I've visited a firm that hires emergency equipment to fire brigades, refineries and recycling yards. It wants a tracked firefighting robot: radio-controlled, with a water monitor, fed by hoses from a fire engine, for places where a crew can't stand. Its drivers get ten minutes' instruction. Units scrape gateposts, and come back caked in soot to be hosed down. We'd build 100 a year.

- Water: 40 L/s with 8 bar at its inlets, from straight jet to fog. Aim from level to 75 degrees up and 40 degrees to each side, by hand too if power fails.
- It must not tip on level ground at full flow, with nobody there to prepare the spot.
- Two 80 mm hoses, on quick couplings threaded G2 1/2. It drags 20 m of each, full, over level tarmac at 1 m/s.
- The monitor bolts to a DN100 PN16 flange, and the nozzle screws on with 2.5 inch NH thread, so both can be swapped. The nozzle carries a foam tube of 3 kg.
- At most 1,750 mm long, 950 wide and 1,450 high, jet ahead and aerials up; 450 kg dry; 80 mm ground clearance at rest.
- It works in smoke that would choke an engine: an hour's driving with hoses and an hour on station. Their chargers are 48 V.
- IP65. It wets itself against radiant heat while water flows.
- If radio or power fails, or someone stops it, it halts and shuts off the water within 10 s.
- The operator sees ahead, behind and along the jet.
- A dead robot must roll away after work with hand tools only.

We're an ordinary special-vehicle builder: machining, sheet metal, welding, tube work, painting and electronics assembly in house or nearby, and suppliers for castings, forgings, extrusions, gears, rubber and plastic mouldings.

## Design

## What the jet does to the robot

At 8 bar water leaves at about 40 m/s, so 40 kg/s recoils with 40 x 40 = 1,600 N. This force settles most of the layout.

The hoses settle the drives. Forty metres of full 80 mm hose weigh about 220 kg; at a friction of 0.6 they drag with 1,300 N. Rolling adds about 310 N.

I budget 320 kg. Adding up the pieces gives about 367 kg, an estimate to be weighed. Stability is worked with the lighter figure.

## Staying upright

The tilt axis is 762 mm above the floor, so a level jet tips with 1,600 x 0.762 = 1,219 N m. The battery, 42 kg, lies right in the bow and brings the centre of gravity to about x = 4. The rear wheels are at x = 350: the weight holds 3,140 N x 0.346 m = 1,086 N m. That is too little.

The sprockets are at x = 535, with the track 47 mm off the floor there. The rear springs are soft enough to let the tail sink until the braked sprockets stand on the ground. Then the weight holds 3,140 x 0.531 = 1,667 N m, 1.37 times the need, less what the hull's lean takes.

| Choice | Taken | Alternative | Why it loses |
|---|---|---|---|
| Recoil | tail squats on sprockets | ballast in the bow | about 70 kg for the same margin, carried on every job |
| | | fold-out legs | another drive, and they catch on steps |
| Wheels | sprung arms | fixed axles | it rears up at 1,086 / 0.762 = 1,425 N, and leans 13 degrees before the sprockets land |
| Jet line | looped waterway, jet through the pan axis | nozzle beside the axis | 135 mm offset x 1,600 N = 216 N m on a 60 N m drive |
| Track motors | lengthwise, right-angle reducer | in line across the hull | about 390 mm a side; half the hull is 203 mm |

The jet stops at level. Any lower and its moment grows.

## Tracks and drives

Each motor gives 6.4 N m x 40 x 0.85 = 217 N m, rated 210. Twelve teeth of 85 mm pitch make a radius of 162 mm, so both sides pull 2.6 kN against 1.6 kN needed. The 1.6 kN asks for a ground friction of about 0.5. At 70 rpm the speed is 1.2 m/s.

At the 420 N m peak, with 400 N of tension in each run, the sprocket loads its shaft with 3.4 kN. It hangs 60 mm outside the outer of two 6208 bearings, which sees 7.8 kN. A 6 mm doubler backs the 3 mm hull side there. The sprocket's hub grips a 1:10 taper with about 460 N m; a key is in reserve.

Four arms a side trail from a carrier, one of them with a two-wheel bogie. Their springs are 30 N/mm: 6 mm wire, 34 mm mean diameter, 11 turns. Two staggered rows of guide horns keep the track on.

## Aiming 40 litres a second

Pan and tilt share one swivel design: a hollow spindle in two 90 mm bearings, turned by a worm and 60-tooth wheel. The worm's 4.8 degree lead locks itself while friction stays above 0.08; greased bronze on steel gives about 0.1, so aim should hold without power or brakes. The jet's shaking may undo that: if a trial shows creep, the worm needs a smaller lead. Handwheels turn the worms.

- **Pan:** the recoil passes through the axis. A 10 mm error would ask 16 N m; the drive gives 60.
- **Tilt:** with its centre 300 mm past the nozzle's tip, the foam tube asks 29 N x 0.7 m = 21 N m, and the nozzle about 17; the drive is rated 80.
- **Pan bearings:** recoil acts up to 183 mm from the swivel's middle. Over bearings 89 mm apart that is 3.3 kN across, or 3.6 at the worst aim with the recoil's direct share. Water at 8 bar on the 85 mm seal also pushes 0.8 x 5,675 = 4.5 kN along the axis, into the upper bearing. Thin rings don't like thrust, so this has to be worked out against the maker's rating, then tested.
- **Pattern:** a 500 N actuator slides the nozzle's sleeve 25 mm. Its O-ring drags 60 N greased, 180 dry.

Limit screws in notched collars end pan at 45 degrees each way and tilt at level and 90.

## Pieces at 100 a year

This volume carries patterns and one track mould, but no press or die-casting tools.

| Pieces | Material | Process and what it asks |
|---|---|---|
| Hull, 3 mm; cover, 1.5 mm | S235 | laser, brake, weld; flat facets |
| Arms, 8 mm; carriers, 5 mm | S235 | laser, weld; bores reamed afterwards |
| Wheels, sprockets | 6061, black anodised | turned or milled |
| Drive shafts, worms | 42CrMo4 | turned, seats ground |
| Tracks | natural rubber on aramid | moulded; staggered horns let two halves part |
| Hull pipework | 304 | pipe, turned ends, one sand-cast branch; welded |
| Swivel housings, bends | A356 | sand cast, faces machined |
| Spindles, feet, nozzle | 6061 | turned; seams kept away from seats |
| Side plates | 5052 | laser, edges chamfered |
| Seals | EPDM, foam | cut from sheet |

## Bought parts and wiring

I buy the motors, reducers, dampers, bearings, worm wheels, actuator, couplings, cameras, radios and a DN80 butterfly valve that springs shut in 5 s. The 48 V, 100 Ah battery holds 4.8 kWh.

Most power leads run on a tray above the track motors. Four cables leave by one gland and loop freely to the monitor, each ending in a plug. The stop button cuts the contactor, brakes and valve supply together.

The operator's handset is bought as a set with the radios: a belly box with one stick to drive and one to aim, a water lever, a pattern rocker, a lamp switch, a view knob and a stop button. Its 7 inch screen has its own 5.8 GHz receiver. The knob's choice goes back by the control radio, and the video transmitter sends that camera's picture.

## Building and mending it

Weld and paint hull, carriers and cover. Fit drives, battery, tray and pipework, then the cover. The monitor is built on the bench and lowered in whole. Carriers, tracks and side plates come last.

Once the lid and the plate round its riser are off, the monitor lifts away after four plugs and eight bolts. The battery slides out through a bow door, once its leads are off under the lid.

## Against the brief

| Target | Verdict |
|---|---|
| 40 L/s with 8 bar at the inlets | missed: about 39 L/s estimated; 40 needs about 8.4 bar. A longer baffle stem must widen the nozzle's ring gap a little; a flow test has to show how much |
| Jet to fog | to be tested |
| Level to 75 degrees; 40 each side | met: level to 90; 45 each side |
| Aim by hand | handwheels and knob fitted; effort to be tested |
| No tipping on level ground | to be tested: 1.37 ahead; about 1.4 at full pan (1,240 against 862 N m) |
| Hose drag at 1 m/s | drives suffice, at 1.2 m/s; grip to be tested |
| Couplings, flange, nozzle thread | met: G2 1/2, 75.18 x 2.309; flange 220 across, eight M16 bolts on 180; NH, 77.9 x 3.387 |
| 3 kg foam tube | missed so far: the drive carries it, but its fastening to the nozzle is still open. It needs a clamp that holds against the jet's drag; whether sleeve or baffle can take it has to be worked out, then tested |
| 1,750 x 950 x 1,450 mm | met: 1,553 x 829 x 1,275 |
| 450 kg | to be weighed: 320 budgeted, 367 estimated |
| 80 mm clearance | met: 99 under the drain valve |
| Two hours' work on 48 V | to be tested: 1.6 kN at 1 m/s for an hour, at 65% efficiency, takes 2.5 of 4.8 kWh; turning, electronics and the hour on station share the rest |
| Their 48 V chargers | socket fitted; the firm must say whether they suit LiFePO4 cells |
| IP65 | to be tested |
| Gateposts, hosing down | side plates stand 11 mm outside the tracks, but their screw heads 3 mm prouder: scraping to be tried; hosing belongs to the IP65 test |
| Wets itself | two fan sprays on the riser; cover to be tested |
| Halt, water off in 10 s | valve takes 5 s; radio loss to be tested |
| Views | cameras fitted: two in the nose, one on the mast, one behind, one along the jet; the bought handset's screen shows the one picked, and has to be tested in sunlight and with new drivers |
| Rolls when dead | met: side plate off, four screws out, and each sprocket idles on its hub |

Weak spots:

- The jet can't point below level.
- At full flow a level jet can push the robot back: 1,600 / 3,140 asks for a friction of about 0.5, on wet ground. If trials show less, the tread must change or the valve open less at low aim.
- Facing uphill with a low jet, the tipping margin shrinks; raise or throttle the jet there. Ten minutes' instruction won't teach that, so a tilt sensor on the control board must limit the valve's opening by slope and aim. Its limits have to be worked out and tested with the tail squatting, and will cost water uphill.
- The sprays work only with the valve open.
- An uncoupled inlet weeps through its check valve's 1 mm bleed hole.
- Changing a track motor is a workshop job: monitor, cover, pipework and tray come off first.

I haven't yet put the sensor, the clamp or the longer stem into the model that follows; all three hold up its release.

design.py (build123d, millimetres) builds the pieces and their assembly, and ends with product, the parts list, where each made piece names the folder of its shop programs. Its other words: bodies: what moves as one, the first standing still; joins: how the copies of a body hold; joints: a tree, each at 0 in the pose drawn; stops: copies that meet at the end of a range; loops: pins that close a linkage; couples: gears, screws, belts and cables; rolls: how it runs on the floor; springs: their two ends; order: each copy with the way it comes from, and how far; show: about six seconds of the product at work; along: threaded on before the wire is fixed; bends: pressed aside as the other moves; yearly: how many are made in a year; spec: the ratings, loads, sizes and flows of such a product; drives: what moves each axis; tools: tool points with their payload; harnesses: wires and cables with their ends, holds and runs, cut to length. Part 1 of 5:

FILE: design.py
"""Tracked firefighting robot with an electric water monitor. The nozzle points to -x; the left side is -y."""

import functools
import math
from contextlib import contextmanager

from build123d import *


SIDES = {"left": -1, "right": 1}
SKIN = 1.5  # sheet of cover, tower and battery tray

# ---- Track units. Places are (x, z); offsets count from the track's middle plane.
TRACK_Y, TRACK_W, TRACK_T, TRACK_LINKS = 325, 150, 15, 37
TREAD_H, TREAD_FOOT, TREAD_TOP = 13, 46, 24
HORN_H, HORN_FOOT, HORN_TOP, HORN_IN, HORN_OUT = 22, 40, 14, 19, 41
HORN_LEAD_IN, HORN_LEAD_OUT = 3, 7  # by which a horn's tip stands back from the sprocket and from the wheels' rims
DRIVE_BAR_R, CARCASS_W, CARCASS_T, TRACK_BED = 14, 140, 2, 0.3  # the last: how deep the wheels bed into the tensioned rubber
WHEEL_D, IDLER_D, WHEEL_IN, WHEEL_OUT, WHEEL_SEAT = 114, 220, 44, 70, 60
WHEEL_RECESS, IDLER_RECESS = (48, 100, 18), (48, 196, 11)  # in the wheel's back: inside, outside, depth
CAP_D, CAP_T, CAP_PCD, CAP_PILOT = 78, 5, 56, 40
AXLE_Z = TREAD_H + TRACK_T + WHEEL_D / 2
IDLER_AT, RAMP_WHEEL_AT, ROLLER_AT, SPROCKET_AT = (-558, 303), (-490, 138), (-82, 424), (535, 230)
SPROCKET_R, SPROCKET_T, SPROCKET_TEETH = 155, 32, 12
SPROCKET_WEB, SPROCKET_RECESS_D = 15, 250
SPROCKET_HUB_D, SPROCKET_DISC_D, SPROCKET_PCD, SPROCKET_CAP_T, SPROCKET_WINDOW_D, SPROCKET_WINDOW_PCD = 65, 164, 136, 8, 34, 206
HUB_D, HUB_HALF, HUB_EYE_R, EYE_FLAT, IDLER_HUB_D = 52, 38, 32, 14, 70
WHEEL_BEARING, DRIVE_BEARING, WORM_BEARING, SWIVEL_BEARING = (20, 42, 12), (40, 80, 18), (15, 32, 9), (90, 115, 13)  # bore, outside, width
NIP, SHAFT_NIP = 0.02, 0.01  # by which a seat (N7) is smaller, and a journal (k6) larger, than its bearing
END_FLOAT = 0.2  # behind the loose one of two bearings
HUB_BORE, HUB_FLOAT = WHEEL_BEARING[1] + 0.01, 0.4  # H7: the standing outer rings slide in it, with this end play
HUB_CLIP_D, HUB_CLIP_T, HUB_GROOVE_W = 44.5, 1.75, 1.85  # DIN 472, 42
HUB_CLIP_Z = HUB_HALF - WHEEL_BEARING[2] - HUB_FLOAT / 2 - HUB_CLIP_T
ARM_IN, ARM_T, ARM_W, PIN_EYE_R = 21, 8, 42, 17
ARM_AXLE, ARM_EYE, ARM_PIVOT_Z = (165, -153), (114, -88), 238  # axle and damper eye, from the pivot
FRONT_AXLE, FRONT_EYE, FRONT_PIVOT = (90, -137), (72, -72), (-450, 222)
BOGIE_PIVOT, MIDDLE_PIVOT, REAR_PIVOT = (-271, ARM_PIVOT_Z), (-28, ARM_PIVOT_Z), (185, ARM_PIVOT_Z)
BOGIE_HALF, BOGIE_IN, BOGIE_T, BOGIE_SWING, BOGIE_PIN_R, BOGIE_KEEL = 86, 12, 6, (-16, 8), 30, 22
BOSS_D, BUSH_D, PIN_D = 30, 18, 16
DAMPER_L, DAMPER_STROKE, BOGIE_STROKE, REAR_STROKE, DAMPER_SEAT, FRONT_DAMPER_LEAN = 200, 35, 18, 25, 30, 8
DAMPER_SAG = 10  # as drawn, the robot's weight has shortened each damper by this; the strokes count from there
COIL_D, COIL_WIRE, COIL_TURNS = 40, 6, 11
CARRIER_IN, CARRIER_T, JACK_X, JACK_T, JACK_BOLT_L, JACK_SOCKET = 32, 5, -450, 12, 120, 8
FRAME_X, STUB_Z, STUB_D = (-270, -30, 190), (275, 335), 28
SIDE_PLATE_IN, SIDE_PLATE_T = 81, 5
EDGE_BREAK = 0.4  # round both faces of the side plate
SIDE_POSTS = [(-385, 340), (58, 330), (255, 322)]
SIDE_PLATE = [(-618, 262), (-566, 209), (-312, 209), (-284, 244), (548, 244), (584, 285), (584, 335), (548, 372), (-78, 465), (-540, 390), (-600, 355), (-620, 318)]

# ---- Tub and drives
TUB_Y, TUB_T, TUB_FRONT, TUB_REAR, BELLY_Z, TUB_RIM, TRANSOM_Z = 206, 3, -605, 659, 110, 410, 515
TUB_IN, TUB_BEND = TUB_Y - TUB_T, 4
TUB_LINE = [(TUB_FRONT, TUB_RIM), (TUB_FRONT, 290), (-525, BELLY_Z), (600, BELLY_Z), (TUB_REAR, 165), (TUB_REAR, TRANSOM_Z)]  # the bow's slope is steeper than the tracks' front run and stays behind it
RIM_LINE = [(TUB_FRONT, TUB_RIM), (550, TUB_RIM), (650, TRANSOM_Z), (TUB_REAR, TRANSOM_Z)]  # the sides' upper edge
TUBE, TUBE_WALL, RAIL_T, RAIL_TOP, RAIL_X = 25, 2.5, 12, 331, (-360, TUB_REAR - TUB_T)  # square tube and flat bar of the frame
RAIL_Y, BEAM_TOP = TUB_IN - TUBE / 2, BELLY_Z + TUB_T + TUBE
HOUSING_PILOT, HOUSING_PCD, HOUSING_FLANGE, HOUSING_L = 92, 122, 12, 80
DRIVE_DOUBLER_X, DRIVE_DOUBLER_T = 425, 6
DRIVE_WALL = TUB_T + DRIVE_DOUBLER_T
SHAFT_IN, SHAFT_SPAN, SHAFT_NECK, SHAFT_END = -80, 68, 81, 132  # from the tub's outer face
SHAFT_BEARING_AT, SHAFT_FLOAT = 4, 0.5  # the inboard bearing stands clear of the reducer's spigot, with this room behind its circlip
SHAFT_COLLAR = (SHAFT_BEARING_AT + DRIVE_BEARING[2], SHAFT_SPAN - DRIVE_BEARING[2])
HOUSING_CLIP_D, HOUSING_CLIP_T, HOUSING_GROOVE_W = 83.5, 2.5, 2.65  # DIN 472, 80
HOUSING_CLIP_Z = SHAFT_BEARING_AT - SHAFT_FLOAT - HOUSING_CLIP_T
SHAFT_TAPER, DRAW_UP, SHAFT_WASHER_T = 1 / 10, 1.5, 8  # the sprocket's seat, from the neck on, and the room in which its hub is drawn up
SHAFT_KEYS = [(12, 8, 50, -46, 15), (10, 8, 45, 106, 14)]  # DIN 6885 width, height, length; middle, floor
REDUCER_NOSE, MOTOR_OFFSET, MOTOR_SIDE, MOTOR_L, MOTOR_PCD = 95, 74, 110, 215, 130
MOTOR_Y = TUB_Y - DRIVE_WALL - MOTOR_OFFSET
BATTERY, BATTERY_X, STRAP_Y, STRAP_T, STRAP_SEAT = (520, 300, 190), -275, 167, 3, 20  # it lies right in the bow, against the jet's recoil
BATTERY_TOP = BEAM_TOP + SKIN + BATTERY[2]
BATTERY_FRONT, BATTERY_FELT = BATTERY_X - BATTERY[0] / 2, (5, 4.5)  # the felt under the strap: free and fitted thickness
EAR_Y, EAR_Z, EAR_H, EAR_T, EAR_PITCH, LUG_PLATE_T = 162, 250, 70, 3, 40, 8  # the ears by which the battery is screwed to the tub's lugs
DOOR_Y, DOOR_SILL, DOOR_TOP, DOOR_LAP, DOOR_T = 176, 30, 358, 25, 4  # the battery's way out through the bow; the sill counts up the slope
TOW_Y, TOW_Z, TOW_PLATE_T, DRAIN_AT = 150, 215, 8, (420, 0)
SKIRT_SCREWS = [(x, 397) for x in (-480, -372, -15, 110, 245, 635)]  # where a driver passes between wheels and track

# ---- Cover. Corners are (x, y, z) on the inside of the sheet, for the right half.
COVER_Y, COVER_FRONT, COVER_REAR, SKIRT_Z, LID_Z, TAIL_Z = 208, -607, 661, 385, 604, 526
NOSE_Y, NOSE_Z, CHEEK_Z, BROW_X, BROW_Z, LID_FRONT, LID_REAR, APEX_X = 163, 546, 496, -525, 572, -135, 120, 357
LID_Y, TOWER_FOOT_T, DOUBLER_T = 140, 8, 3
SHEET_SEAL, HATCH_SEAL, CUSHION, RIM_SEAL = (1, 0.8), (3, 2), (6, 4), (10, 7)  # solid EPDM, and three closed-cell foams: free and fitted thickness
LEDGE_W = 15  # inside the cover, over the tub's rim
SPACER_HOLE = 9.7  # in the hatches' foam, where it grips a spacer at each screw
CLINCH = {4: (5.4, 7.9), 5: (6.4, 8), 6: (8.8, 11.1)}  # press nuts: hole and body
DECK_SLOPE = math.degrees(math.atan2(LID_Z - TAIL_Z, COVER_REAR - LID_REAR))
VENTS, VENT_FIRST, VENT_PITCH = 12, 108, 24
GRILLE_AT, RATING_PLATE, RATING_AT = (272, 482), (136, 96), (564, 470)
WELL_X, WELL_Z, GLAND_AT = (-520, -105), 498, (-176, -138)  # sealed well under the vented bonnet; its gland's nut clears the manifold's brim by 7
WELL_DRAINS = (-385, -255, -125)  # in the right flank
CABLE_D, CABLE_X, CABLE_Y, CABLE_WAYS = 6, -244, -98, {"aim": (-17, 0), "tilt": (-5, 4.5), "nozzle": (5, -2.5), "pan": (18, 0)}  # where the monitor's cables leave the bonnet
BUSH_L, BUSH_W, PLUG_D, PLUG_L, PLUG_NOSE = 70, 26, 12, 34, (9, 10)  # their rubber bush, and their plugs at the monitor
# On the bonnet, places are (distance behind the pan axis, y). The monitor's flange drops through it MONITOR_SHIFT ahead of its seat
MONITOR_SHIFT, BONNET_PLATE, BONNET_SCREWS = 20, (-158, 30, 120), [(s, side * y) for s, y in ((-146, 45), (-95, 108)) for side in (-1, 1)]
LAMP_Y, LAMP_Z, LAMP_D, EYE_Y, EYE_D, NOSE_PAD_T = 127, 478, 62, 38, 36, 6
NOSE_SCREWS = [(y, z) for y in (-78, 78) for z in (447, 530)]
LID_SCREWS = [(x, y) for x in (-80, 10, 98) for y in (-106, 106)] + [(-94, 0), (106, 0)]
# On the sloping deck, places are (distance down the slope, y).
PANEL_FROM, PANEL_TO, PANEL_Y = 262, 542, 198
PANEL_SCREWS = [(s, y) for s in (276, 402, 528) for y in (-187, 187)] + [(s, y) for s in (276, 528) for y in (-94, 0, 94)]
STOP_AT, WHIP_AT = (301, -118), {"Control whip": (455, 118), "Spare whip": (415, -118), "Video whip": (503, -152)}
WHIP_WASHER = (34, 16, 2)  # the rubber under each whip's base: outside, bore, thickness
TOWER_Y, TOWER_TOE, TOWER_KNEE, TOWER_BROW, TOWER_BACK = 38, 178, (130, 815), (208, 983), 371
TOWER_SCREWS = [(s, y) for s in (85, 230) for y in (-24, 24)]
TOWER_CABLE, MAST_X, TOWER_PORT, SNIFFER_Z = (160, 0), 277, (220, 898), 905
PORT_D, TOWER_DRAIN_W, LEAD_D, LEAD_WAYS = 30, 8, 3.5, {"mast": (-2, -2), "rear": (2, 2)}  # the tower drains at its heel, and its two leads enter the hull by a gland

# ---- Waterway
PAN_X, PAN_Z, TILT_X, TILT_Z, TILT_LEAN, NOZZLE_RISE = -234, 805, -412, 762, 22, 1.5
SWINGS = {"pan": (-45, 45), "tilt": (-NOZZLE_RISE, 90 - NOZZLE_RISE)}
PIPE_D, PIPE_WALL, PIPE_Z, ELBOW_R = 88.9, 3, 412, 76  # 3 inch pipe, short-radius elbow
INLET_Y, BRANCH_D, BRANCH_BORE, BRANCH_R, BRANCH_NECK, SOCKET_L = 80, 90, 78, 180, 60, 58
INLET_HOLE, SOCKET_PROUD, SOCKET_THREAD_L, BONDED_SEAL = 96, 15, 28, (90.2, 76.1, 3.2)  # the sockets end outside the hull
INLET_COLLAR_D, INLET_COLLAR_T, INLET_COLLAR_PCD, INLET_COLLAR_HOLE = 134, 11, 116, 10  # its wide holes let it settle round the socket, up to 2 off centre
COLLAR_WASHER = (17, 6.4, 3)  # DIN 7349, thick enough to bridge those holes
VALVE_X, VALVE_L, VALVE_D, VALVE_BORE, VALVE_STEM = -54, 80, 133, 81, 12  # DN80 butterfly valve, under the lid
VALVE_HEAD, VALVE_HEAD_AT = (150, 84, 86), (38, 0, 88)  # its actuator
SENSOR_AT, SENSOR_LEAN, SENSOR_THREAD, SENSOR_BOSS, SENSOR_L = 100, 45, (13.16, 1.337), (25, 18), 50  # along the main pipe; G1/4
INLET_THREAD, NOZZLE_THREAD = (75.18, 2.309), (77.9, 3.387)  # G2 1/2 and 2.5 inch NH: diameter, pitch
FLANGE_D, FLANGE_PCD, FLANGE_HOLE, FLANGE_T, FLANGE_BRIM, GASKET_T = 220, 180, 18, 16, 6, 2  # DN100 PN16
PEDESTAL_Z, PEDESTAL_T, PEDESTAL_WALL, PEDESTAL_L, PEDESTAL_Y = PIPE_Z + ELBOW_R, 16, 5, 240, 172
PEDESTAL_SCREWS = [PAN_X + x for x in (-100, -55, 55, 100)]
RISER_D, RISER_NECK_D, RISER_BORE, RISER_Z = 128, 119, 106, PEDESTAL_Z + 2 * FLANGE_T + GASKET_T
LOOP_D, LOOP_WALL, CROWN_R, CROWN_RISE, RETURN_R = 106, 6, 76, 29, 84
OUTLET_D, OUTLET_R, OUTLET_LEGS = 100, 56, (0, 25)

# ---- Swivel, the same for pan and tilt. z is its axis, 0 at the worm, which lies toward +x with its gears at -y.
SWIVEL_D, SWIVEL_WAIST, SWIVEL_BORE, SWIVEL_PCD, SWIVEL_LOW, SWIVEL_HIGH, SWIVEL_FLANGE = 164, 155, 130, 147, -92, 57, 8
SPINDLE_BORE, SEAL_BORE, DUST_BORE, RACE_Z = 72, 85, 98, 38
SPINDLE_TOP, FOOT_STUB, FOOT_SKIRT = 79, 24, 50  # weld necks: each seam lies 28 or more from a bearing seat or pressure seal
TILT_Y = SPINDLE_TOP + OUTLET_LEGS[0] + OUTLET_R  # the jet passes through the pan axis, so its recoil turns nothing
LIMIT_D, LIMIT_AT, LIMIT_Z, STOP_D, STOP_T, STOP_FLOOR, STOP_CORNER = 10, 110, -14, 118, 10, 49.5, 3  # limit screw and its collar
CORD, GROOVE_W, GROOVE_DEEP, SEAL_Z, DUST_Z = 3.5, 4.8, 3, (-79, -70), 59  # O-rings, squeezed 14%
WAIST_Z, WAIST_FROM = (-58, 8), 85  # the waist is a panel on the side away from the worm
WEEP_D, WEEP_Z, WEEP_AT, RELIEF_Z = 4, -56, (180 - TILT_LEAN, 230), 22  # what passes the seals runs out here, short of the bearings; the first is the tilt swivel's lowest side
WORM_MODULE, WORM_D, WORM_L, WHEEL_TEETH, WHEEL_W, WHEEL_RIM_D = 2, 24, 38, 60, 16, 127
LEAD_ANGLE = math.degrees(math.asin(WORM_MODULE / WORM_D))
WORM_LEAD = math.pi * WORM_MODULE / math.cos(math.radians(LEAD_ANGLE))
WORM_X = (WORM_D + WHEEL_TEETH * WORM_LEAD / math.pi) / 2
WORM_SEATS, WORM_END, WORM_PIN = (-42, 70), 152, 141  # along the worm, toward the gears
WORM_JOURNAL, WORM_BORE = WORM_BEARING[0] - 0.03, WORM_BEARING[1] + 0.01  # f7 and H7: the worm's far end and its near bearing slide home by hand
BARREL_R, BARREL_END, BARREL_PCD = 32, 62, 48
SPUR_MODULE, SPUR_TEETH, SPUR_W, SPUR_AT, BACKLASH = 1.5, 42, 14, 91, 0.16
GEARMOTOR_X, GEARMOTOR_PCD, GEARMOTOR_PILOT = WORM_X + SPUR_MODULE * SPUR_TEETH, 52, 36
CASE_AT, CASE_PLATE_T, CASE_T, CASE_L, CASE_W = 76, 8, 35, 146, 84
CASE_SCREWS = [(x, y) for x in (-65, 65) for y in (-34, 34)]
PLATE_SEAT = WORM_SEATS[1] + WORM_BEARING[2] + END_FLOAT - CASE_AT
WHEEL_BORE, SPUR_BORE = SWIVEL_BEARING[0] + 0.08, WORM_BEARING[0] + 0.04
HANDWHEEL_D, EXTENSION_L, EXTENSION_SOCKET = 142, 230, 25

# ---- Nozzle. z runs along the jet, 0 at the face of the collar.
COLLAR_D, COLLAR_L, NOZZLE_D, SLIDE_D, BARREL_L = 124, 53, 120, 98, 219
SLEEVE_D, SLEEVE_FROM, SLEEVE_TO, SLEEVE_TRAVEL, SLIDE_SEAL = 124, 95, 250, 25, 200  # as drawn: forward, for a straight jet
APRON_D, APRON_L, FOG_ANGLE, MOUTH_D = 117, 32, 60, 80
BAFFLE_D, BAFFLE_ANGLE, RING_GAP = 80, 75, 9  # its disc, its wet face against the axis, and from that face to the mouth's edge
SHAPER_D, SHAPER_AT, SHAPER_T, BAFFLE_AT, BAFFLE_TIP = 72, 27, 16, 196, 270
ACTUATOR_R, ACTUATOR_LEAN, ACTUATOR_FLAT, BRACKET_Z, BRACKET_T = 88, 17, 56, (-40, 165), 4
BRACKET_SCREWS = [(x, y) for x in (20, 32) for y in (-20, 20)]
HANGER_Z, HANGER_FLAT, HANGER_SEAT, HANGER_H, HANGER_W = 42, 56, 46, 36, 50
RING_SEAT, RING_L, RING_PLAY = 94, SLEEVE_FROM - SLEEVE_TRAVEL - 2, 0.3  # the camera's ring turns on the barrel until it is locked
CAMERA_Z, CAMERA_H = 69, 56  # its middle under the flat, and its height. It hangs close, to pass the bonnet at the lowest tilt
CHEEK_SCREWS = [(-10, -22), (10, -22), (0, -54), (0, -88)]  # along the jet, and down from the barrel's flat

# ---- Electrics
TRAY_X, TRAY_Y, TRAY_T, TRAY_MOUNTS, MOUNT_H = (-20, 572), 199, 3, (10, 280, 550), 15
TRAY_Z = RAIL_TOP + MOUNT_H + TRAY_T
# name: length, width and height of the unit; where its copies stand on the tray
UNITS = {"Traction driver": ((170, 100, 42), [(305, -120), (305, 120)]), "Fuse holder": ((76, 30, 20), [(40, 66)]), "Converter": ((100, 74, 32), [(70, 140)]),
         "Contactor": ((48, 56, 55), [(462, 158)]), "Receiver": ((34, 44, 16), [(535, 150)]), "Video transmitter": ((100, 56, 22), [(490, -152)])}
BOARDS = {"Monitor board": ((62, 120), (20, -118)), "Control board": ((90, 120), (103, -118))}
BOARD_T, BOARD_CORNER, STANDOFF_H = 1.6, 3, 10
LINK = "NOZZLE_1 NOZZLE_2 TILT_1 TILT_2 PAN_1 PAN_2 WAKE TILT_AMPS PAN_AMPS GND CAN_H CAN_L GND".split()
FEED = ["GND", "GND", "SAFE", "SAFE"]
# board: its JST plugs from J1 on, each with its family, place and the nets of its pins; no two are alike
PLUGS = {"Control board": {"supply": ("VH", (-36, 40), ["GND", "+24V_IN"]), "stop": ("VH", (-4, 28), ["RUN", "-", "+24V"]), "feed": ("VH", (-36, 16), FEED), "link": ("XH", (-38, -30), LINK),
                           "loom": ("XH", (38, 12), "CAN_L CAN_H GND COIL +COILS BRAKE_R +COILS BRAKE_L +COILS RADIO TELEMETRY GND +5V GND +12V VIEW".split()),
                           "transom": ("XH", (38, -21), "START +AUX CAN_L CAN_H GND +AUX".split()), "lamps": ("XH", (38, -41), ["+AUX", "LAMPS"] * 2), "pressure": ("XH", (38, 42), ["+AUX", "LOOP"])},
         "Monitor board": {"feed": ("VH", (21, 16), FEED), "link": ("XH", (23, -30), LINK), "pan": ("XH", (-23, 25), "GND +PAN OUT_L OUT_H PAN_M2 PAN_M1".split()),
                           "tilt": ("XH", (-23, -6), "GND +TILT OUT_L OUT_H - TILT_M2 TILT_M1".split()), "nozzle": ("XH", (-23, -30), ["NOZZLE_M2", "NOZZLE_M1"]),
                           "valve": ("PH", (-23, 42.5), "GND +VALVE CAN_L CAN_H".split())}}
GROMMETS = [(180, side * MOTOR_Y) for side in (-1, 1)]
TRANSOM_FITTINGS = {"Isolator": (52, (0, 290)), "Charge socket": (30, (-165, 478)), "Battery gauge": (52, (0, 468)), "Start button": (22, (165, 478))}  # thread; y and z
BATTERY_STUDS, CHARGE_PORT, BMS_PORT = {"plus": (-78, 122), "minus": (-78, 82)}, (-75, -120), (-75, -85)
# Rows of bridges for cable ties in the tray: the first one's place, the cable's heading, and their count
LANES = {"main": ((170, 56), 0, 4), "switched": ((562, 176), 0, 1), "right return": ((10, 32), 0, 3), "left return": ((15, 8), 0, 3), "left feed": ((414, 15), 90, 1),
         "input": ((215, 180), 0, 2), "output": ((100, -20), 90, 1), "loom": ((200, -54), 0, 3), "radio": ((500, -20), 90, 2), "brake": ((165, -12), 90, 1),
         "stop": ((135, -34), 0, 3), "edge": ((45, -183), 0, 4)}
TIE_PITCH, FLANK_TIES, FLANK_TIE_Z = 124, range(-540, 406, 135), 429

# ---- Sketches and features that many pieces share

UP = (Align.CENTER, Align.CENTER, Align.MIN)
DOWN = (Align.CENTER, Align.CENTER, Align.MAX)
FLIP = Rot(180, 0, 0)


def polar(r, degrees):
    return r * math.cos(math.radians(degrees)), r * math.sin(math.radians(degrees))


def circle_of(pcd, count, start=0):
    return [polar(pcd / 2, start + k * 360 / count) for k in range(count)]


def frame(origin, z, x=None):
    return Location(Plane(origin=origin, z_dir=z, x_dir=x))


def outline(*corners, r=0, on=Plane.XY):
    """A polygon of (x, y) or (x, y, radius); r rounds the corners that give none."""
    with BuildSketch() as sketch:
        points = [c[:2] for c in corners]
        clockwise = sum(a[0] * b[1] - a[1] * b[0] for a, b in zip(points, points[1:] + points[:1])) < 0
        Polygon(*(points[::-1] if clockwise else points), align=None)
        for corner in corners:
            if radius := corner[2] if len(corner) > 2 else r:
                fillet(sketch.vertices().sort_by_distance((*corner[:2], 0))[0], radius)
    return on * sketch.sketch.face()


def turned(*corners):
    """The half section of a round piece, from (diameter, z) or (diameter, z, chamfer)."""
    plain, points = [Vector(c[0] / 2, c[1]) for c in corners], []
    for k, (corner, here) in enumerate(zip(corners, plain)):
        neighbours = plain[k - 1], plain[(k + 1) % len(plain)]
        points += [here + (n - here).normalized() * corner[2] for n in neighbours] if len(corner) > 2 else [here]
    return outline(*[(p.X, p.Y) for p in points], on=Plane.XZ)


def ring_groove(d, bore, z):
    """Corners of an O-ring's groove in a shaft d that runs in a bore, with z rising."""
    floor = bore - 2 * GROOVE_DEEP
    return [(d, z - GROOVE_W / 2), (floor, z - GROOVE_W / 2), (floor, z + GROOVE_W / 2), (d, z + GROOVE_W / 2)]


def holes(d, depth, points=((0, 0),), on=Plane.XY):
    """Drills into the piece being built, against the normal of a plane or place."""
    with Locations(*[(on.location if isinstance(on, Plane) else on) * Pos(*p) for p in points]):
        Cylinder(d / 2, depth, align=DOWN, mode=Mode.SUBTRACT)


def belt(*wheels):
    """The line of a belt round (centre, radius) wheels, listed anticlockwise. It starts where it meets the first."""
    normals = []
    for (a, ra), (b, rb) in zip(wheels, wheels[1:] + wheels[:1]):
        normals.append(math.degrees(math.atan2(b[1] - a[1], b[0] - a[0]) - math.acos((ra - rb) / math.dist(a, b))))
    edges = []
    for k, ((a, ra), (b, rb)) in enumerate(zip(wheels, wheels[1:] + wheels[:1])):
        wrap = (normals[k] - normals[k - 1]) % 360
        arc = [Vector(a) + Vector(polar(ra, normals[k - 1] + share * wrap)) for share in (0, 0.5, 1)]
        edges += [Edge.make_three_point_arc(*arc), Edge.make_line(arc[2], Vector(b) + Vector(polar(rb, normals[k])))]
    return Wire(edges)


def folded(line, t, half, r=None):
    """A strip folded along y. line: (x, z) corners of one face, with the metal on its left.
    half: its half width, or for each panel a list of (share of its length, half width)."""
    r = r or t
    corners = [Vector(x, 0, z) for x, z in line]
    ways = [(b - a).normalized() for a, b in zip(corners, corners[1:])]
    turns = [0, *(math.atan2(a.X * b.Z - a.Z * b.X, a.dot(b)) for a, b in zip(ways, ways[1:])), 0]
    radii = [r + t if turn > 0 else -r for turn in turns]
    setbacks = [radius * math.tan(turn / 2) for radius, turn in zip(radii, turns)]
    with BuildPart(mode=Mode.PRIVATE) as strip:
        for k, way in enumerate(ways):
            length, panel = (corners[k + 1] - corners[k]).length, Plane(corners[k], way, (-way.Z, 0, way.X))
            widths = half[k] if isinstance(half, list) else [(0, half), (1, half)]
            edge = [(min(max(share * length, setbacks[k]), length - setbacks[k + 1]), w) for share, w in widths]
            extrude(outline(*[(s, -w) for s, w in edge], *edge[::-1], on=panel), t)
            if turns[k + 1]:
                s, w = edge[-1]
                end = Face(Wire.make_polygon([panel.from_local_coords((s, y, z)) for y, z in ((-w, 0), (w, 0), (w, t), (-w, t))]))
                hinge = Axis(panel.from_local_coords((s, 0, radii[k + 1])), (0, -turns[k + 1], 0))
                revolve(end, hinge, abs(math.degrees(turns[k + 1])))
    return strip.part


def gear_outline(module, teeth, helix=0):
    """Involute teeth of 20 degrees, one of them on +x."""
    pitch = module * teeth / 2 / math.cos(math.radians(helix))
    base = pitch * math.cos(math.atan(math.tan(math.radians(20)) / math.cos(math.radians(helix))))
    involute = lambda r: math.tan(math.acos(base / r)) - math.acos(base / r)
    half = lambda r: math.degrees(math.pi / 2 / teeth - BACKLASH / 2 / pitch + involute(pitch) - involute(r))
    root, tip, edges = pitch - 1.25 * module, pitch + module, []
    for k in range(teeth):
        a, step = k * 360 / teeth, 360 / teeth
        rising, falling = ([polar(r, a + side * half(r)) for r in (root, pitch - module / 4, tip)] for side in (-1, 1))
        arcs = rising, (rising[2], polar(tip, a), falling[2]), falling[::-1], (falling[0], polar(root, a + step / 2), polar(root, a + step - half(root)))
        edges += [Edge.make_three_point_arc(*arc) for arc in arcs]
    return Face(Wire(edges))


def keyseat(width, length, z, floor):
    """Mills a closed keyway into the +x side of the shaft being built."""
    with BuildSketch(Plane.YZ.offset(floor), mode=Mode.PRIVATE) as slot, Locations((0, z)):
        SlotOverall(length, width, rotation=90)
    extrude(slot.sketch, 10, mode=Mode.SUBTRACT)


def hexagon(flats, z=0):
    return outline(*circle_of(flats / math.cos(math.pi / 6), 6), on=Plane.XY.offset(z))


def screw_heads(d, points, on):
    """The heads of its own socket screws, on the bought unit being built."""
    for p in points:
        with Locations(on * Pos(*p)):
            Cylinder(0.875 * d, d, align=UP)
        extrude(on * Pos(*p) * hexagon(0.75 * d, d), -d / 2, mode=Mode.SUBTRACT)


def block(length, width, r=0, on=Plane.XY):
    return outline(*[(x * length / 2, y * width / 2) for x, y in ((-1, -1), (1, -1), (1, 1), (-1, 1))], r=r, on=on)


# ---- Track units

ARM_ANGLE = math.degrees(math.atan2(ARM_AXLE[1], ARM_AXLE[0]))
TRACK_WHEELS = [(SPROCKET_AT, SPROCKET_R), (ROLLER_AT, WHEEL_D / 2), (IDLER_AT, IDLER_D / 2), (RAMP_WHEEL_AT, WHEEL_D / 2),
                ((FRONT_PIVOT[0] + FRONT_AXLE[0], AXLE_Z), WHEEL_D / 2), ((REAR_PIVOT[0] + ARM_AXLE[0], AXLE_Z), WHEEL_D / 2)]
# name: pivot, axle and damper eye from the pivot, the damper's lean and stroke. The short strokes keep the bogie off the middle arm, and the rear hub off the sprocket.
ARMS = {"front": (FRONT_PIVOT, FRONT_AXLE, FRONT_EYE, FRONT_DAMPER_LEAN, DAMPER_STROKE), "bogie": (BOGIE_PIVOT, ARM_AXLE, ARM_EYE, 0, BOGIE_STROKE),
        "middle": (MIDDLE_PIVOT, ARM_AXLE, ARM_EYE, 0, DAMPER_STROKE), "rear": (REAR_PIVOT, ARM_AXLE, ARM_EYE, 0, REAR_STROKE)}


def plus(*points):
    return tuple(map(sum, zip(*points)))


def damper_top(arm):
    pivot, _, eye, lean, _ = ARMS[arm]
    return plus(pivot, eye, polar(DAMPER_L, 90 - lean))


def track_line(out):
    return belt(*[(centre, r + out) for centre, r in TRACK_WHEELS])


def track_links(shift=0):
    cords = track_line(TRACK_T / 2)
    return [frame(cords @ ((k + shift) / TRACK_LINKS), (0, 0, 1), cords % ((k + shift) / TRACK_LINKS)) for k in range(TRACK_LINKS)]


HORN_ROOT, HORN_TIP = TRACK_T / 2 - 2, TRACK_T / 2 + HORN_H  # from the cords
ROWS = {1: 0.25, -1: 0.75}  # where in the pitch each side has its tread and guide horn. The horns are staggered, not in pairs


def horn_side():
    return outline((-HORN_FOOT / 2, HORN_ROOT), (HORN_FOOT / 2, HORN_ROOT), (HORN_TOP / 2, HORN_TIP), (-HORN_TOP / 2, HORN_TIP))


def horn(side):
    """A guide horn covers a wheel's rim for 104 of travel and comes every 85, so each wheel is always guided both ways."""
    corners = (HORN_ROOT, HORN_IN), (HORN_ROOT, HORN_OUT), (HORN_TIP, HORN_OUT - HORN_LEAD_OUT), (HORN_TIP, HORN_IN + HORN_LEAD_IN)
    with BuildPart(mode=Mode.PRIVATE) as lug:
        extrude(outline(*[(y, side * z) for y, z in corners], on=Plane.YZ), HORN_FOOT, both=True)
        extrude(horn_side(), side * HORN_OUT, mode=Mode.INTERSECT)
    return lug.part


def make_track_carcass():
    with BuildPart() as carcass:  # endless cords on the pitch line: the peak pull of 2.6 kN stretches them 0.1%
        with BuildSketch():
            add(Face(track_line((TRACK_T + CARCASS_T) / 2)))
            add(Face(track_line((TRACK_T - CARCASS_T) / 2)), mode=Mode.SUBTRACT)
        extrude(amount=CARCASS_W / 2, both=True)
    return carcass.part


def track_form():
    # The loop is moulded as it runs, not round
    half, bar, horns = TRACK_T / 2, 2 * (HORN_IN + HORN_LEAD_IN), {side: horn(side) for side in ROWS}
    tread = outline((-TREAD_FOOT / 2, -2), (-TREAD_TOP / 2, -half - TREAD_H), (TREAD_TOP / 2, -half - TREAD_H), (TREAD_FOOT / 2, -2))
    with BuildPart() as track:
        with BuildSketch():
            add(Face(track_line(TRACK_T)))
            add(Face(track_line(-TRACK_BED)), mode=Mode.SUBTRACT)
        extrude(amount=TRACK_W / 2, both=True)
        for side, shift in ROWS.items():
            extrude([link * tread for link in track_links(shift)], side * TRACK_W / 2)
            with Locations(*track_links(shift)):
                add(horns[side])
        with Locations(*[link * Pos(0, half) for link in track_links()]):
            Cylinder(DRIVE_BAR_R, bar, arc_size=180, align=(Align.CENTER, Align.MIN, Align.CENTER))
            Box(2 * DRIVE_BAR_R, 2, bar, align=(Align.CENTER, Align.MAX, Align.CENTER))
        for z in (TRACK_W / 2, -CARCASS_W / 2):  # left by the mould's pins that centre the carcass
            holes(3, (TRACK_W - CARCASS_W) / 2, [link.position for link in track_links()[::4]], Plane.XY.offset(z))
    return track.part


def make_track():
    with BuildPart() as track:
        add(track_form())
        add(make_track_carcass(), mode=Mode.SUBTRACT)
    return track.part


SPROCKET_WINDOWS = circle_of(SPROCKET_WINDOW_PCD, 8, 22.5)


def sprocket_outline():
    with BuildSketch() as teeth:
        Circle(SPROCKET_R)
        with PolarLocations(SPROCKET_R, SPROCKET_TEETH):
            Circle(DRIVE_BAR_R + 4, mode=Mode.SUBTRACT)
        fillet([v for v in teeth.vertices() if abs(math.hypot(v.X, v.Y) - SPROCKET_R) < 0.01], 6)
    return teeth.sketch.face()


def make_sprocket():
    top = Plane.XY.offset(SPROCKET_T)
    with BuildPart() as sprocket:  # its rim fills the room between the horns: five rubber bars share the rated pull at 0.6 MPa
        extrude(sprocket_outline(), SPROCKET_T)
        Cylinder(SPROCKET_RECESS_D / 2, SPROCKET_T - SPROCKET_WEB, align=UP, mode=Mode.SUBTRACT)
        holes(SPROCKET_HUB_D, SPROCKET_T, on=top)
        holes(SPROCKET_WINDOW_D, SPROCKET_T, SPROCKET_WINDOWS, top)
        holes(10, SPROCKET_T, circle_of(SPROCKET_PCD, 4), top)
    return sprocket.part


SPROCKET_FACE = TRACK_Y + SPROCKET_T / 2 - TUB_Y
SPROCKET_CLIP, HUB_END = SPROCKET_FACE - SPROCKET_WEB - 0.3, SPROCKET_FACE + ARM_T


def on_taper(z):
    """(diameter, z) on the drive shaft's end. Drawn up by 35 kN, the taper grips at 40 MPa with 460 N m, more than the peak; the key is its reserve."""
    return DRIVE_BEARING[0] + SHAFT_NIP - SHAFT_TAPER * (z - SHAFT_NECK), z


HUB_START, HUB_FLOOR, HUB_KEYWAY = SHAFT_NECK + DRAW_UP, SHAFT_END + DRAW_UP, SHAFT_KEYS[1][4] + SHAFT_KEYS[1][1] + 0.3


def make_sprocket_hub():
    # With its four screws out, the sprocket idles on this greased journal behind a circlip, and a dead robot can be rolled away.
    journal = SPROCKET_HUB_D - 0.1
    with BuildPart() as hub:
        revolve(turned((*on_taper(HUB_START), 0.5), (journal, HUB_START, 1), (journal, SPROCKET_CLIP - 2.65), (62, SPROCKET_CLIP - 2.65), (62, SPROCKET_CLIP), (journal, SPROCKET_CLIP),
                       (journal, HUB_END, 3), (52, HUB_END), (52, HUB_FLOOR), on_taper(HUB_FLOOR)), Axis.Z)
        with Locations((0, 0, HUB_START)):
            Box(HUB_KEYWAY, SHAFT_KEYS[1][0], HUB_FLOOR - HUB_START, align=(Align.MIN, Align.CENTER, Align.MIN), mode=Mode.SUBTRACT)  # DIN 6885 keyway, parallel to the axis
    return hub.part


SPROCKET_CAP_BEVEL, SPROCKET_CAP_ROOM = 1.5, (26, 6.5)


def sprocket_cap_blank():
    with BuildPart(mode=Mode.PRIVATE) as blank:
        Cylinder(SPROCKET_DISC_D / 2, SPROCKET_CAP_T, align=UP)
        holes(11, SPROCKET_CAP_T, circle_of(SPROCKET_PCD, 4), Plane.XY.offset(SPROCKET_CAP_T))
    return blank.part


def make_sprocket_cap():
    with BuildPart() as cap:
        add(sprocket_cap_blank())
        chamfer(cap.faces().sort_by(Axis.Z)[-1].outer_wire().edges(), SPROCKET_CAP_BEVEL)
        holes(*SPROCKET_CAP_ROOM, on=FLIP)  # for the head of the shaft's bolt
    return cap.part


def make_sprocket_disc():
    with BuildPart() as disc:
        add(flat_ring(SPROCKET_DISC_D, SPROCKET_HUB_D + 0.1, ARM_T))
        holes(11, ARM_T, circle_of(SPROCKET_PCD, 4), Plane.XY.offset(ARM_T))
        holes(28, ARM_T, circle_of((SPROCKET_DISC_D + SPROCKET_HUB_D) / 2, 4, 45), Plane.XY.offset(ARM_T))  # under the cap, for a puller's claws
    return disc.part


def make_drive_shaft():
    bore, (start, end) = DRIVE_BEARING[0] + SHAFT_NIP, SHAFT_COLLAR
    with BuildPart() as shaft:
        revolve(turned((0, SHAFT_IN), (bore, SHAFT_IN, 1), (bore, start), (48, start, 0.5), (48, end, 0.5), (bore, end), (bore, SHAFT_NECK),
                       (*on_taper(SHAFT_END), 0.5), (0, SHAFT_END)), Axis.Z)
        for key_w, _, length, z, floor in SHAFT_KEYS:
            keyseat(key_w, length, z, floor)
        holes(12, 32, on=Plane.XY.offset(SHAFT_END))
    return shaft.part


def make_bearing_housing():
    seat, groove_end = DRIVE_BEARING[1] - NIP, HOUSING_CLIP_Z + HOUSING_GROOVE_W
    with BuildPart() as housing:  # a 40 x 62 x 7 seal, two 6208 bearings and their circlip go in from the hull's side
        revolve(turned((seat, 1 - DRIVE_WALL, 1), (HOUSING_PILOT - 0.3, 1 - DRIVE_WALL, 0.8), (HOUSING_PILOT - 0.3, 0), (144, 0, 0.5), (144, HOUSING_FLANGE, 1), (96, HOUSING_FLANGE), (96, HOUSING_L, 4),
                       (46, HOUSING_L, 0.5), (46, SHAFT_SPAN + 9.5), (62, SHAFT_SPAN + 9.5), (62, SHAFT_SPAN + 2, 0.5), (72, SHAFT_SPAN + 2), (72, SHAFT_SPAN), (seat, SHAFT_SPAN),
                       (seat, groove_end), (HOUSING_CLIP_D, groove_end), (HOUSING_CLIP_D, HOUSING_CLIP_Z), (seat, HOUSING_CLIP_Z)), Axis.Z)
        holes(11, HOUSING_FLANGE, circle_of(HOUSING_PCD, 6), Plane.XY.offset(HOUSING_FLANGE))
    return housing.part


def make_shaft_washer():
    with BuildPart() as washer:
        Cylinder(25, SHAFT_WASHER_T, align=UP)
        holes(13, SHAFT_WASHER_T, on=Plane.XY.offset(SHAFT_WASHER_T))
    return washer.part


def wheel_back(d):
    """The side of a wheel that faces the hub: its boss bears on the bearing's inner ring only."""
    return [(WHEEL_BEARING[0] + 0.06, WHEEL_SEAT, 0.3), (WHEEL_BEARING[0] + 0.06, HUB_HALF, 0.5), (26.5, HUB_HALF), (26.5, WHEEL_IN), (d, WHEEL_IN, 2.5), (d, WHEEL_OUT, 2.5)]


ROAD_WHEEL = [*wheel_back(WHEEL_D), (CAP_PILOT, WHEEL_OUT, 0.5), (CAP_PILOT, WHEEL_SEAT)]
IDLER_WHEEL = [*wheel_back(IDLER_D), (IDLER_D - 24, WHEEL_OUT), (IDLER_D - 80, WHEEL_SEAT)]


def recess(inside, outside, depth):
    revolve(turned((inside, WHEEL_IN), (outside, WHEEL_IN), (outside, WHEEL_IN + depth), (inside, WHEEL_IN + depth)), Axis.Z, mode=Mode.SUBTRACT)


def make_road_wheel():
    with BuildPart() as wheel:
        revolve(turned(*ROAD_WHEEL), Axis.Z)
        recess(*WHEEL_RECESS)
        holes(4, 12, circle_of(CAP_PCD, 4), Plane.XY.offset(WHEEL_OUT))
    return wheel.part


def make_idler_wheel():
    with BuildPart() as wheel:
        revolve(turned(*IDLER_WHEEL), Axis.Z)
        recess(*IDLER_RECESS)
    return wheel.part


def make_wheel_cap():
    with BuildPart() as cap:
        revolve(turned((0, -1), (CAP_PILOT - 0.2, -1, 0.3), (CAP_PILOT - 0.2, 0), (CAP_D, 0), (CAP_D, CAP_T, 1), (0, CAP_T)), Axis.Z)
        holes(4.5, CAP_T, circle_of(CAP_PCD, 4), Plane.XY.offset(CAP_T))
    return cap.part


def make_axle():
    bore, width = WHEEL_BEARING[0] + SHAFT_NIP, WHEEL_BEARING[2]
    end = [(25, HUB_HALF - width), (bore, HUB_HALF - width), (bore, WHEEL_SEAT - 4, 0.5), (13.6, WHEEL_SEAT - 4), (13.6, WHEEL_SEAT - 1), (16, WHEEL_SEAT - 1), (16, WHEEL_SEAT + 8.5, 1), (0, WHEEL_SEAT + 8.5)]
    with BuildPart() as axle:  # M16 x 1.5 at both ends
        revolve(turned(*[(d, -z, *c) for d, z, *c in end[::-1]], *end), Axis.Z)
    return axle.part


def hub_bore(stock=0):
    """One bore for both bearings, with a circlip's groove behind each."""
    bore = HUB_BORE - 2 * stock
    end = [(bore, HUB_HALF, 0.5 + stock), (bore, HUB_CLIP_Z + HUB_GROOVE_W), (HUB_CLIP_D, HUB_CLIP_Z + HUB_GROOVE_W), (HUB_CLIP_D, HUB_CLIP_Z), (bore, HUB_CLIP_Z)]
    return end + [(d, -z, *c) for d, z, *c in end[::-1]]


def make_wheel_hub(stock=0):
    with BuildPart() as hub:  # stock: left in the bore until the hub is welded in
        revolve(turned((HUB_D, -HUB_HALF, 1), (HUB_D, HUB_HALF, 1), *hub_bore(stock)), Axis.Z)
    return hub.part


def make_idler_hub():
    cheek = CARRIER_IN - 0.5
    with BuildPart() as hub:  # slides in the carrier's slots
        revolve(turned((HUB_D, -HUB_HALF, 1), (HUB_D, -cheek), (IDLER_HUB_D, -cheek, 1), (IDLER_HUB_D, cheek, 1), (HUB_D, cheek), (HUB_D, HUB_HALF, 1), *hub_bore()), Axis.Z)
        holes(12.5, JACK_SOCKET, on=Plane.YZ.offset(IDLER_HUB_D / 2))  # for the tip of the tension bolt
    return hub.part


def make_tube(outside, bore, length, chamfer=0.5, rim=True):
    edge = (chamfer,) * rim
    with BuildPart() as tube:
        revolve(turned((bore, -length / 2, chamfer), (outside, -length / 2, *edge), (outside, length / 2, *edge), (bore, length / 2, chamfer)), Axis.Z)
    return tube.part


def make_arm_boss(bore=BUSH_D):
    return make_tube(BOSS_D, bore, 2 * CARRIER_IN - 2.6, 0.8)


def make_bogie_boss(bore=BUSH_D):
    return make_tube(BOSS_D, bore, 2 * ARM_IN - 2.6, 0.8)


def make_long_pin():
    return make_tube(PIN_D - 0.04, 10.5, 2 * CARRIER_IN, 0.4)


def make_short_pin():
    return make_tube(PIN_D - 0.04, 10.5, 2 * ARM_IN, 0.4)


def make_carrier_spacer():
    return make_tube(25, 13, 2 * CARRIER_IN)


def trim_eye(axle, toward, flat=EYE_FLAT, width=3 * HUB_EYE_R):
    """Cuts the sketch being built back on the track's side of an axle. Only the round hub then faces the guide horns, 9 off."""
    with Locations(Pos(*axle) * Rot(0, 0, toward) * Pos(flat, 0)):
        Rectangle(HUB_EYE_R, width, align=(Align.MIN, Align.CENTER), mode=Mode.SUBTRACT)

def arm_plate(axle, eye, track_side=None, slot=True):
    """track_side: the direction in which the track lies from a wheel's hub; without one, the arm ends in a bolt's eye."""
    angle, end_r = math.degrees(math.atan2(axle[1], axle[0])), HUB_EYE_R if track_side else PIN_EYE_R
    with BuildPart() as plate:
        with BuildSketch():
            add(Face(belt(((0, 0), ARM_W / 2 + 1), (axle, min(ARM_W / 2, end_r)))))
            add(Face(belt((eye, PIN_EYE_R), (axle, end_r))))
            Circle(BOSS_D / 2 + 0.1, mode=Mode.SUBTRACT)
            if track_side:
                trim_eye(axle, track_side)
            if slot:
                with Locations(polar(60, angle)):
                    SlotOverall(40, 16, rotation=angle, mode=Mode.SUBTRACT)
        extrude(amount=ARM_T)
        holes(10.5, ARM_T, [eye], Plane.XY.offset(ARM_T))
        holes(HUB_D + 0.2 if track_side else 10.5, ARM_T, [axle], Plane.XY.offset(ARM_T))
    return plate.part


def make_arm_plate():
    return arm_plate(ARM_AXLE, ARM_EYE, 270)


def make_front_arm_plate():
    return arm_plate(FRONT_AXLE, FRONT_EYE, 255, slot=False)


BOGIE_PIN = plus(ARM_AXLE, polar(BOGIE_PIN_R, ARM_ANGLE + 180))


def make_bogie_arm_plate():
    with BuildPart() as plate:
        add(arm_plate(ARM_AXLE, ARM_EYE))
        holes(HUB_D + 6, ARM_T, [plus(ARM_AXLE, polar(BOGIE_HALF, 180 + BOGIE_SWING[0]))], Plane.XY.offset(ARM_T))  # room for the leading hub
        holes(8, ARM_T, [BOGIE_PIN], Plane.XY.offset(ARM_T))
    return plate.part


def make_bogie_plate():
    play = math.degrees(0.5 / BOGIE_PIN_R)
    with BuildPart() as plate:
        with BuildSketch():
            add(Face(belt(((-BOGIE_HALF, 0), HUB_EYE_R), ((BOGIE_HALF, 0), HUB_EYE_R), ((0, 20), 25))))
            trim_eye((0, 0), 270, BOGIE_KEEL, 3 * BOGIE_HALF)
            Circle(BOSS_D / 2 + 0.1, mode=Mode.SUBTRACT)
            with BuildLine(mode=Mode.PRIVATE):  # the arm's pin ends the swing in this slot
                arc = CenterArc((0, 0), BOGIE_PIN_R, ARM_ANGLE + 180 - BOGIE_SWING[1] + play, BOGIE_SWING[1] - BOGIE_SWING[0] - 2 * play)
            SlotArc(arc, 9, mode=Mode.SUBTRACT)
        extrude(amount=BOGIE_T)
        holes(HUB_D + 0.2, BOGIE_T, [(-BOGIE_HALF, 0), (BOGIE_HALF, 0)], Plane.XY.offset(BOGIE_T))
    return plate.part


STUBS = [(x, z) for x in FRAME_X for z in STUB_Z]


def make_carrier_plate():
    top = Plane.XY.offset(CARRIER_T)
    with BuildPart() as plate:  # behind the side plate
        with BuildSketch():
            add(outline((-590, 252), (-520, 202), (-325, 202), (-300, 220), (300, 220), (322, 300), (322, 368), (-400, 368), (-590, 352), r=8))
            add(Face(belt((RAMP_WHEEL_AT, HUB_EYE_R), ((-482, 235), 42))))
            add(Face(belt((ROLLER_AT, HUB_EYE_R), ((ROLLER_AT[0], 340), 55))))
            trim_eye(RAMP_WHEEL_AT, 235)
            trim_eye(ROLLER_AT, 90)
            with Locations((IDLER_AT[0] - 20, IDLER_AT[1])):
                SlotCenterToCenter(100, HUB_D + 0.4, mode=Mode.SUBTRACT)
            for x, z, length, height in ((-373, 282, 126, 84), (-150, 287, 185, 80), (80, 277, 165, 66), (255, 272, 70, 50)):  # the first lets a spanner onto the tension bolt and its nut
                with Locations((x, z)):
                    RectangleRounded(length, height, 20, mode=Mode.SUBTRACT)
        extrude(amount=CARRIER_T)
        holes(HUB_D + 0.2, CARRIER_T, [RAMP_WHEEL_AT, ROLLER_AT], top)
        holes(10.5, CARRIER_T, [ARMS[arm][0] for arm in ARMS] + [damper_top(arm) for arm in ARMS] + SIDE_POSTS, top)
        holes(13, CARRIER_T, STUBS, top)
    return plate.part


def make_jack_plate():
    with BuildPart() as plate:  # tapped for the idler's tension bolt
        extrude(block(50, 2 * CARRIER_IN), JACK_T)
        holes(12, JACK_T, on=Plane.XY.offset(JACK_T))
    return plate.part


def pillar(d, length, pilot, pilot_l, thread, depth):
    with BuildPart() as post:
        revolve(turned((0, -pilot_l), (pilot, -pilot_l, 0.5), (pilot, 0), (d, 0), (d, length, 0.8), (0, length)), Axis.Z)
        holes(thread, depth, on=Plane.XY.offset(length))
    return post.part


def make_carrier_stub():
    return pillar(STUB_D, TRACK_Y - CARRIER_IN - CARRIER_T - TUB_Y, 15.8, TUB_T - 0.5, 12, 32)


def make_side_post():
    return pillar(22, SIDE_PLATE_IN - CARRIER_IN - CARRIER_T, 10.3, CARRIER_T - 1, 6, 18)


def side_plate_blank():
    with BuildPart(mode=Mode.PRIVATE) as blank:
        extrude(outline(*SIDE_PLATE, r=14), SIDE_PLATE_T)
        holes(6.6, SIDE_PLATE_T, SIDE_POSTS, Plane.XY.offset(SIDE_PLATE_T))
    return blank.part


def make_side_plate():
    with BuildPart() as plate:
        add(side_plate_blank())
        chamfer([edge for face in plate.faces().filter_by(Axis.Z) for edge in face.outer_wire().edges()], EDGE_BREAK)
    return plate.part


def damper_eye(z, width):
    with Locations(Pos(0, 0, z) * Rot(90, 0, 0)):
        Cylinder(13, 20)
        Cylinder(10.5, width - 0.6)
        Cylinder(PIN_D / 2 + 0.02, width, mode=Mode.SUBTRACT)


DAMPER_GLAND = 80  # from the lower eye to the mouth of the cylinder


def make_damper_body():
    seat = DAMPER_L - DAMPER_SEAT
    with BuildPart() as body:
        revolve(turned((10.1, DAMPER_GLAND), (25, DAMPER_GLAND, 1), (25, seat), (COIL_D, seat), (COIL_D, seat + 8, 1), (16, seat + 8), (16, DAMPER_L - 9), (0, DAMPER_L - 9),
                       (0, seat - 15), (20, seat - 15), (20, DAMPER_GLAND + 12), (10.1, DAMPER_GLAND + 12)), Axis.Z)
        damper_eye(DAMPER_L, 2 * CARRIER_IN)
    return body.part


def make_damper_rod(stroke=DAMPER_STROKE):
    buffer, piston = DAMPER_GLAND - stroke, DAMPER_GLAND + 12 + DAMPER_SAG
    with BuildPart() as rod:  # with its spring seat, bump stop and piston
        revolve(turned((0, 9), (16, 9), (16, DAMPER_SEAT - 6), (COIL_D, DAMPER_SEAT - 6, 2), (COIL_D, DAMPER_SEAT), (24, DAMPER_SEAT), (24, buffer, 2), (10, buffer),
                       (10, piston), (19.9, piston), (19.9, piston + 10), (0, piston + 10)), Axis.Z)
        damper_eye(0, 2 * ARM_IN)
    return rod.part


def make_damper_spring():
    wire, length = COIL_WIRE, DAMPER_L - 2 * DAMPER_SEAT
    with BuildPart() as spring:  # 158 long when free, the bogie's 168, the rear one 162
        with BuildLine():
            coil = Helix((length - wire) / COIL_TURNS, length - wire, (COIL_D - wire) / 2, center=(0, 0, wire / 2))
        with BuildSketch(Plane(coil @ 0, z_dir=coil % 0)):
            Circle(wire / 2)
        sweep(is_frenet=True)
    return spring.part


# ---- Tub, frame and drives

def drive_holes(t):
    """The holes for a final drive, in the plate being built."""
    holes(HOUSING_PILOT, t, [SPROCKET_AT], Plane.XY.offset(t))
    holes(11, t, [plus(SPROCKET_AT, p) for p in circle_of(HOUSING_PCD, 6)], Plane.XY.offset(t))


def make_tub_side():
    top = Plane.XY.offset(TUB_T)
    with BuildPart() as side:
        extrude(outline(TUB_LINE[0], *[(*corner, TUB_BEND + TUB_T) for corner in TUB_LINE[1:-1]], TUB_LINE[-1], (*RIM_LINE[2], 2), (*RIM_LINE[1], 10)), TUB_T)
        drive_holes(TUB_T)
        holes(16, TUB_T, STUBS, top)
        holes(CLINCH[6][0], TUB_T, SKIRT_SCREWS, top)
    return side.part


def make_drive_doubler():
    low, high, rear = BELLY_Z + TUB_T, RAIL_TOP - RAIL_T, TUB_REAR - TUB_T - TOW_PLATE_T
    with BuildPart() as doubler:  # leads the sprocket's overhung pull into belly, rail and transom
        extrude(outline((DRIVE_DOUBLER_X, low), (TUB_LINE[3][0] - 5, low), (rear, TUB_LINE[4][1]), (rear, high), (DRIVE_DOUBLER_X, high)), DRIVE_DOUBLER_T)
        drive_holes(DRIVE_DOUBLER_T)
    return doubler.part


TRANSOM = Plane.YZ.offset(TUB_REAR)
COLLAR_NUTS = [plus((y, PIPE_Z), p) for y in (-INLET_Y, INLET_Y) for p in circle_of(INLET_COLLAR_PCD, 6)]
# The bow's two outer faces, each with its x upward and 0 on the bend between them
BOW_L, BOW_ANGLE = math.dist(*TUB_LINE[1:3]), math.degrees(math.atan2(TUB_LINE[2][0] - TUB_FRONT, TUB_LINE[1][1] - BELLY_Z))
BOW = frame((TUB_FRONT, 0, TUB_LINE[1][1]), (-1, 0, 0), (0, 0, 1))
BOW_SLOPE = BOW * Rot(0, -BOW_ANGLE, 0)
DOOR_UP, DOOR_DOWN, DOOR_SCREW_Y = DOOR_TOP - TUB_LINE[1][1], BOW_L - DOOR_SILL, DOOR_Y + 15
DOOR_SCREWS = [(BOW, [(DOOR_UP + 15, k * DOOR_SCREW_Y / 2) for k in range(-2, 3)] + [(25, side * DOOR_SCREW_Y) for side in (-1, 1)]),
               (BOW_SLOPE, [(-DOOR_DOWN - 16, k * DOOR_SCREW_Y / 2) for k in range(-2, 3)] + [(-s, side * DOOR_SCREW_Y) for s in (40, 110) for side in (-1, 1)])]


def bow_patch(lap, out, t, r):
    """A folded sheet that covers the battery's opening and lap more all round, with its outer face out from the bow's."""
    corners = BOW * Pos(DOOR_UP + lap, 0, out), BOW * Pos(-out * math.tan(math.radians(BOW_ANGLE / 2)), 0, out), BOW_SLOPE * Pos(-DOOR_DOWN - lap, 0, out)
    return folded([(c.position.X, c.position.Z) for c in corners], t, DOOR_Y + lap, r)


def door_opening():
    """Cuts the battery's way through the piece being built."""
    add(bow_patch(0, 6, 14, 1), mode=Mode.SUBTRACT)


def make_battery_door():
    out = HATCH_SEAL[1] + DOOR_T
    with BuildPart() as door:  # the bow's ram plate, close ahead of the battery
        add(bow_patch(DOOR_LAP, out, DOOR_T, TUB_BEND + TUB_T + HATCH_SEAL[1]))
        for face, screws in DOOR_SCREWS:
            holes(6, DOOR_T, screws, face * Pos(0, 0, out))
    return door.part


def make_door_gasket():
    free, out = HATCH_SEAL[0], sum(HATCH_SEAL) / 2
    with BuildPart() as gasket:
        add(bow_patch(DOOR_LAP, out, free, TUB_BEND + TUB_T + out - free))
        door_opening()
        for face, screws in DOOR_SCREWS:
            holes(SPACER_HOLE, free, screws, face * Pos(0, 0, out))
    return gasket.part


def make_belly():
    with BuildPart() as belly:
        add(folded(TUB_LINE, TUB_T, TUB_IN, TUB_BEND))
        holes(INLET_HOLE, TUB_T, [(-INLET_Y, PIPE_Z), (INLET_Y, PIPE_Z)], TRANSOM)
        holes(CLINCH[6][0], TUB_T, COLLAR_NUTS, TRANSOM)
        door_opening()
        for face, screws in DOOR_SCREWS:
            holes(CLINCH[5][0], TUB_T, screws, face)
        holes(17, TUB_T, [(-TOW_Y, TOW_Z), (TOW_Y, TOW_Z)], TRANSOM)
        holes(16.3, TUB_T, [DRAIN_AT], Plane.XY.offset(BELLY_Z + TUB_T))
        for thread, at in TRANSOM_FITTINGS.values():
            holes(thread + 0.3, TUB_T, [at], TRANSOM)
    return belly.part


def square_tube(start, end):
    """Along x, with its top at z = 0."""
    with BuildPart() as tube:
        with BuildSketch(Plane.YZ.offset(start)), Locations((0, -TUBE / 2)):
            RectangleRounded(TUBE, TUBE, TUBE_WALL + 1)
            RectangleRounded(TUBE - 2 * TUBE_WALL, TUBE - 2 * TUBE_WALL, 1, mode=Mode.SUBTRACT)
        extrude(amount=end - start)
    return tube.part


def flat_bar(start, end, tapped):
    """Along x, with its top at z = 0. tapped: (thread, x)."""
    with BuildPart() as bar:
        extrude(block(end - start, TUBE, on=Pos((start + end) / 2, 0)), -RAIL_T)
        for thread, x in tapped:
            holes(thread, RAIL_T, [(x, 0)])
    return bar.part


def make_frame_rail():
    return flat_bar(*RAIL_X, [(8, x) for x in PEDESTAL_SCREWS] + [(4, x) for x in TRAY_MOUNTS])


def make_frame_post():
    return square_tube(BEAM_TOP, RAIL_TOP - RAIL_T)


def make_floor_beam():
    return square_tube(-TUB_IN, TUB_IN)


def make_strap_seat():
    return flat_bar(-STRAP_SEAT / 2, STRAP_SEAT / 2, [(6, 0)])


def make_tow_plate():
    with BuildPart() as plate:  # leads an eye's pull into the tub's side
        extrude(block(80, 2 * (TUB_IN - TOW_Y), 5), TOW_PLATE_T)
        holes(17, TOW_PLATE_T, on=Plane.XY.offset(TOW_PLATE_T))
    return plate.part


def make_battery_tray():
    cos, sin = polar(1, BOW_ANGLE)
    sill, rear = TUB_LINE[2][0] + (TUB_T - (BEAM_TOP - BELLY_Z) * sin) / cos - BATTERY_X, BATTERY[0] / 2 + 4
    with BuildPart() as tray:  # the battery slides on it, from the door's sill
        add(folded([(sill, 0), (rear, 0), (rear, 30)], SKIN, BATTERY[1] / 2 - 5))
        for beam in FRAME_X[:2]:  # a window ahead of each floor beam
            extrude(block(180, 200, 20, Pos(beam - 120 - BATTERY_X, 0)), SKIN, mode=Mode.SUBTRACT)
    return tray.part


EAR_SCREWS = [(0, -EAR_PITCH / 2), (0, EAR_PITCH / 2)]


def make_battery_lug():
    inside, outside = BATTERY[1] / 2 + 3 - EAR_Y, TUB_IN - EAR_Y
    with BuildPart() as lug:  # welded to the tub's side
        extrude(outline((inside, -EAR_H / 2, 5), (outside, -EAR_H / 2), (outside, EAR_H / 2), (inside, EAR_H / 2, 5)), LUG_PLATE_T)
        holes(8, LUG_PLATE_T, EAR_SCREWS, Plane.XY.offset(LUG_PLATE_T))
    return lug.part


def make_battery_strap():
    y, top, toe = BATTERY[1] / 2 + 1, BATTERY_TOP + BATTERY_FELT[1] - BEAM_TOP - RAIL_T, TUB_IN - TUBE - 1
    with BuildPart() as strap:
        add(folded([(-toe, 0), (-y, 0), (-y, top), (y, top), (y, 0), (toe, 0)], STRAP_T, TUBE / 2))
        holes(6.6, STRAP_T, [(-STRAP_Y, 0), (STRAP_Y, 0)], Plane.XY.offset(STRAP_T))
    return strap.part
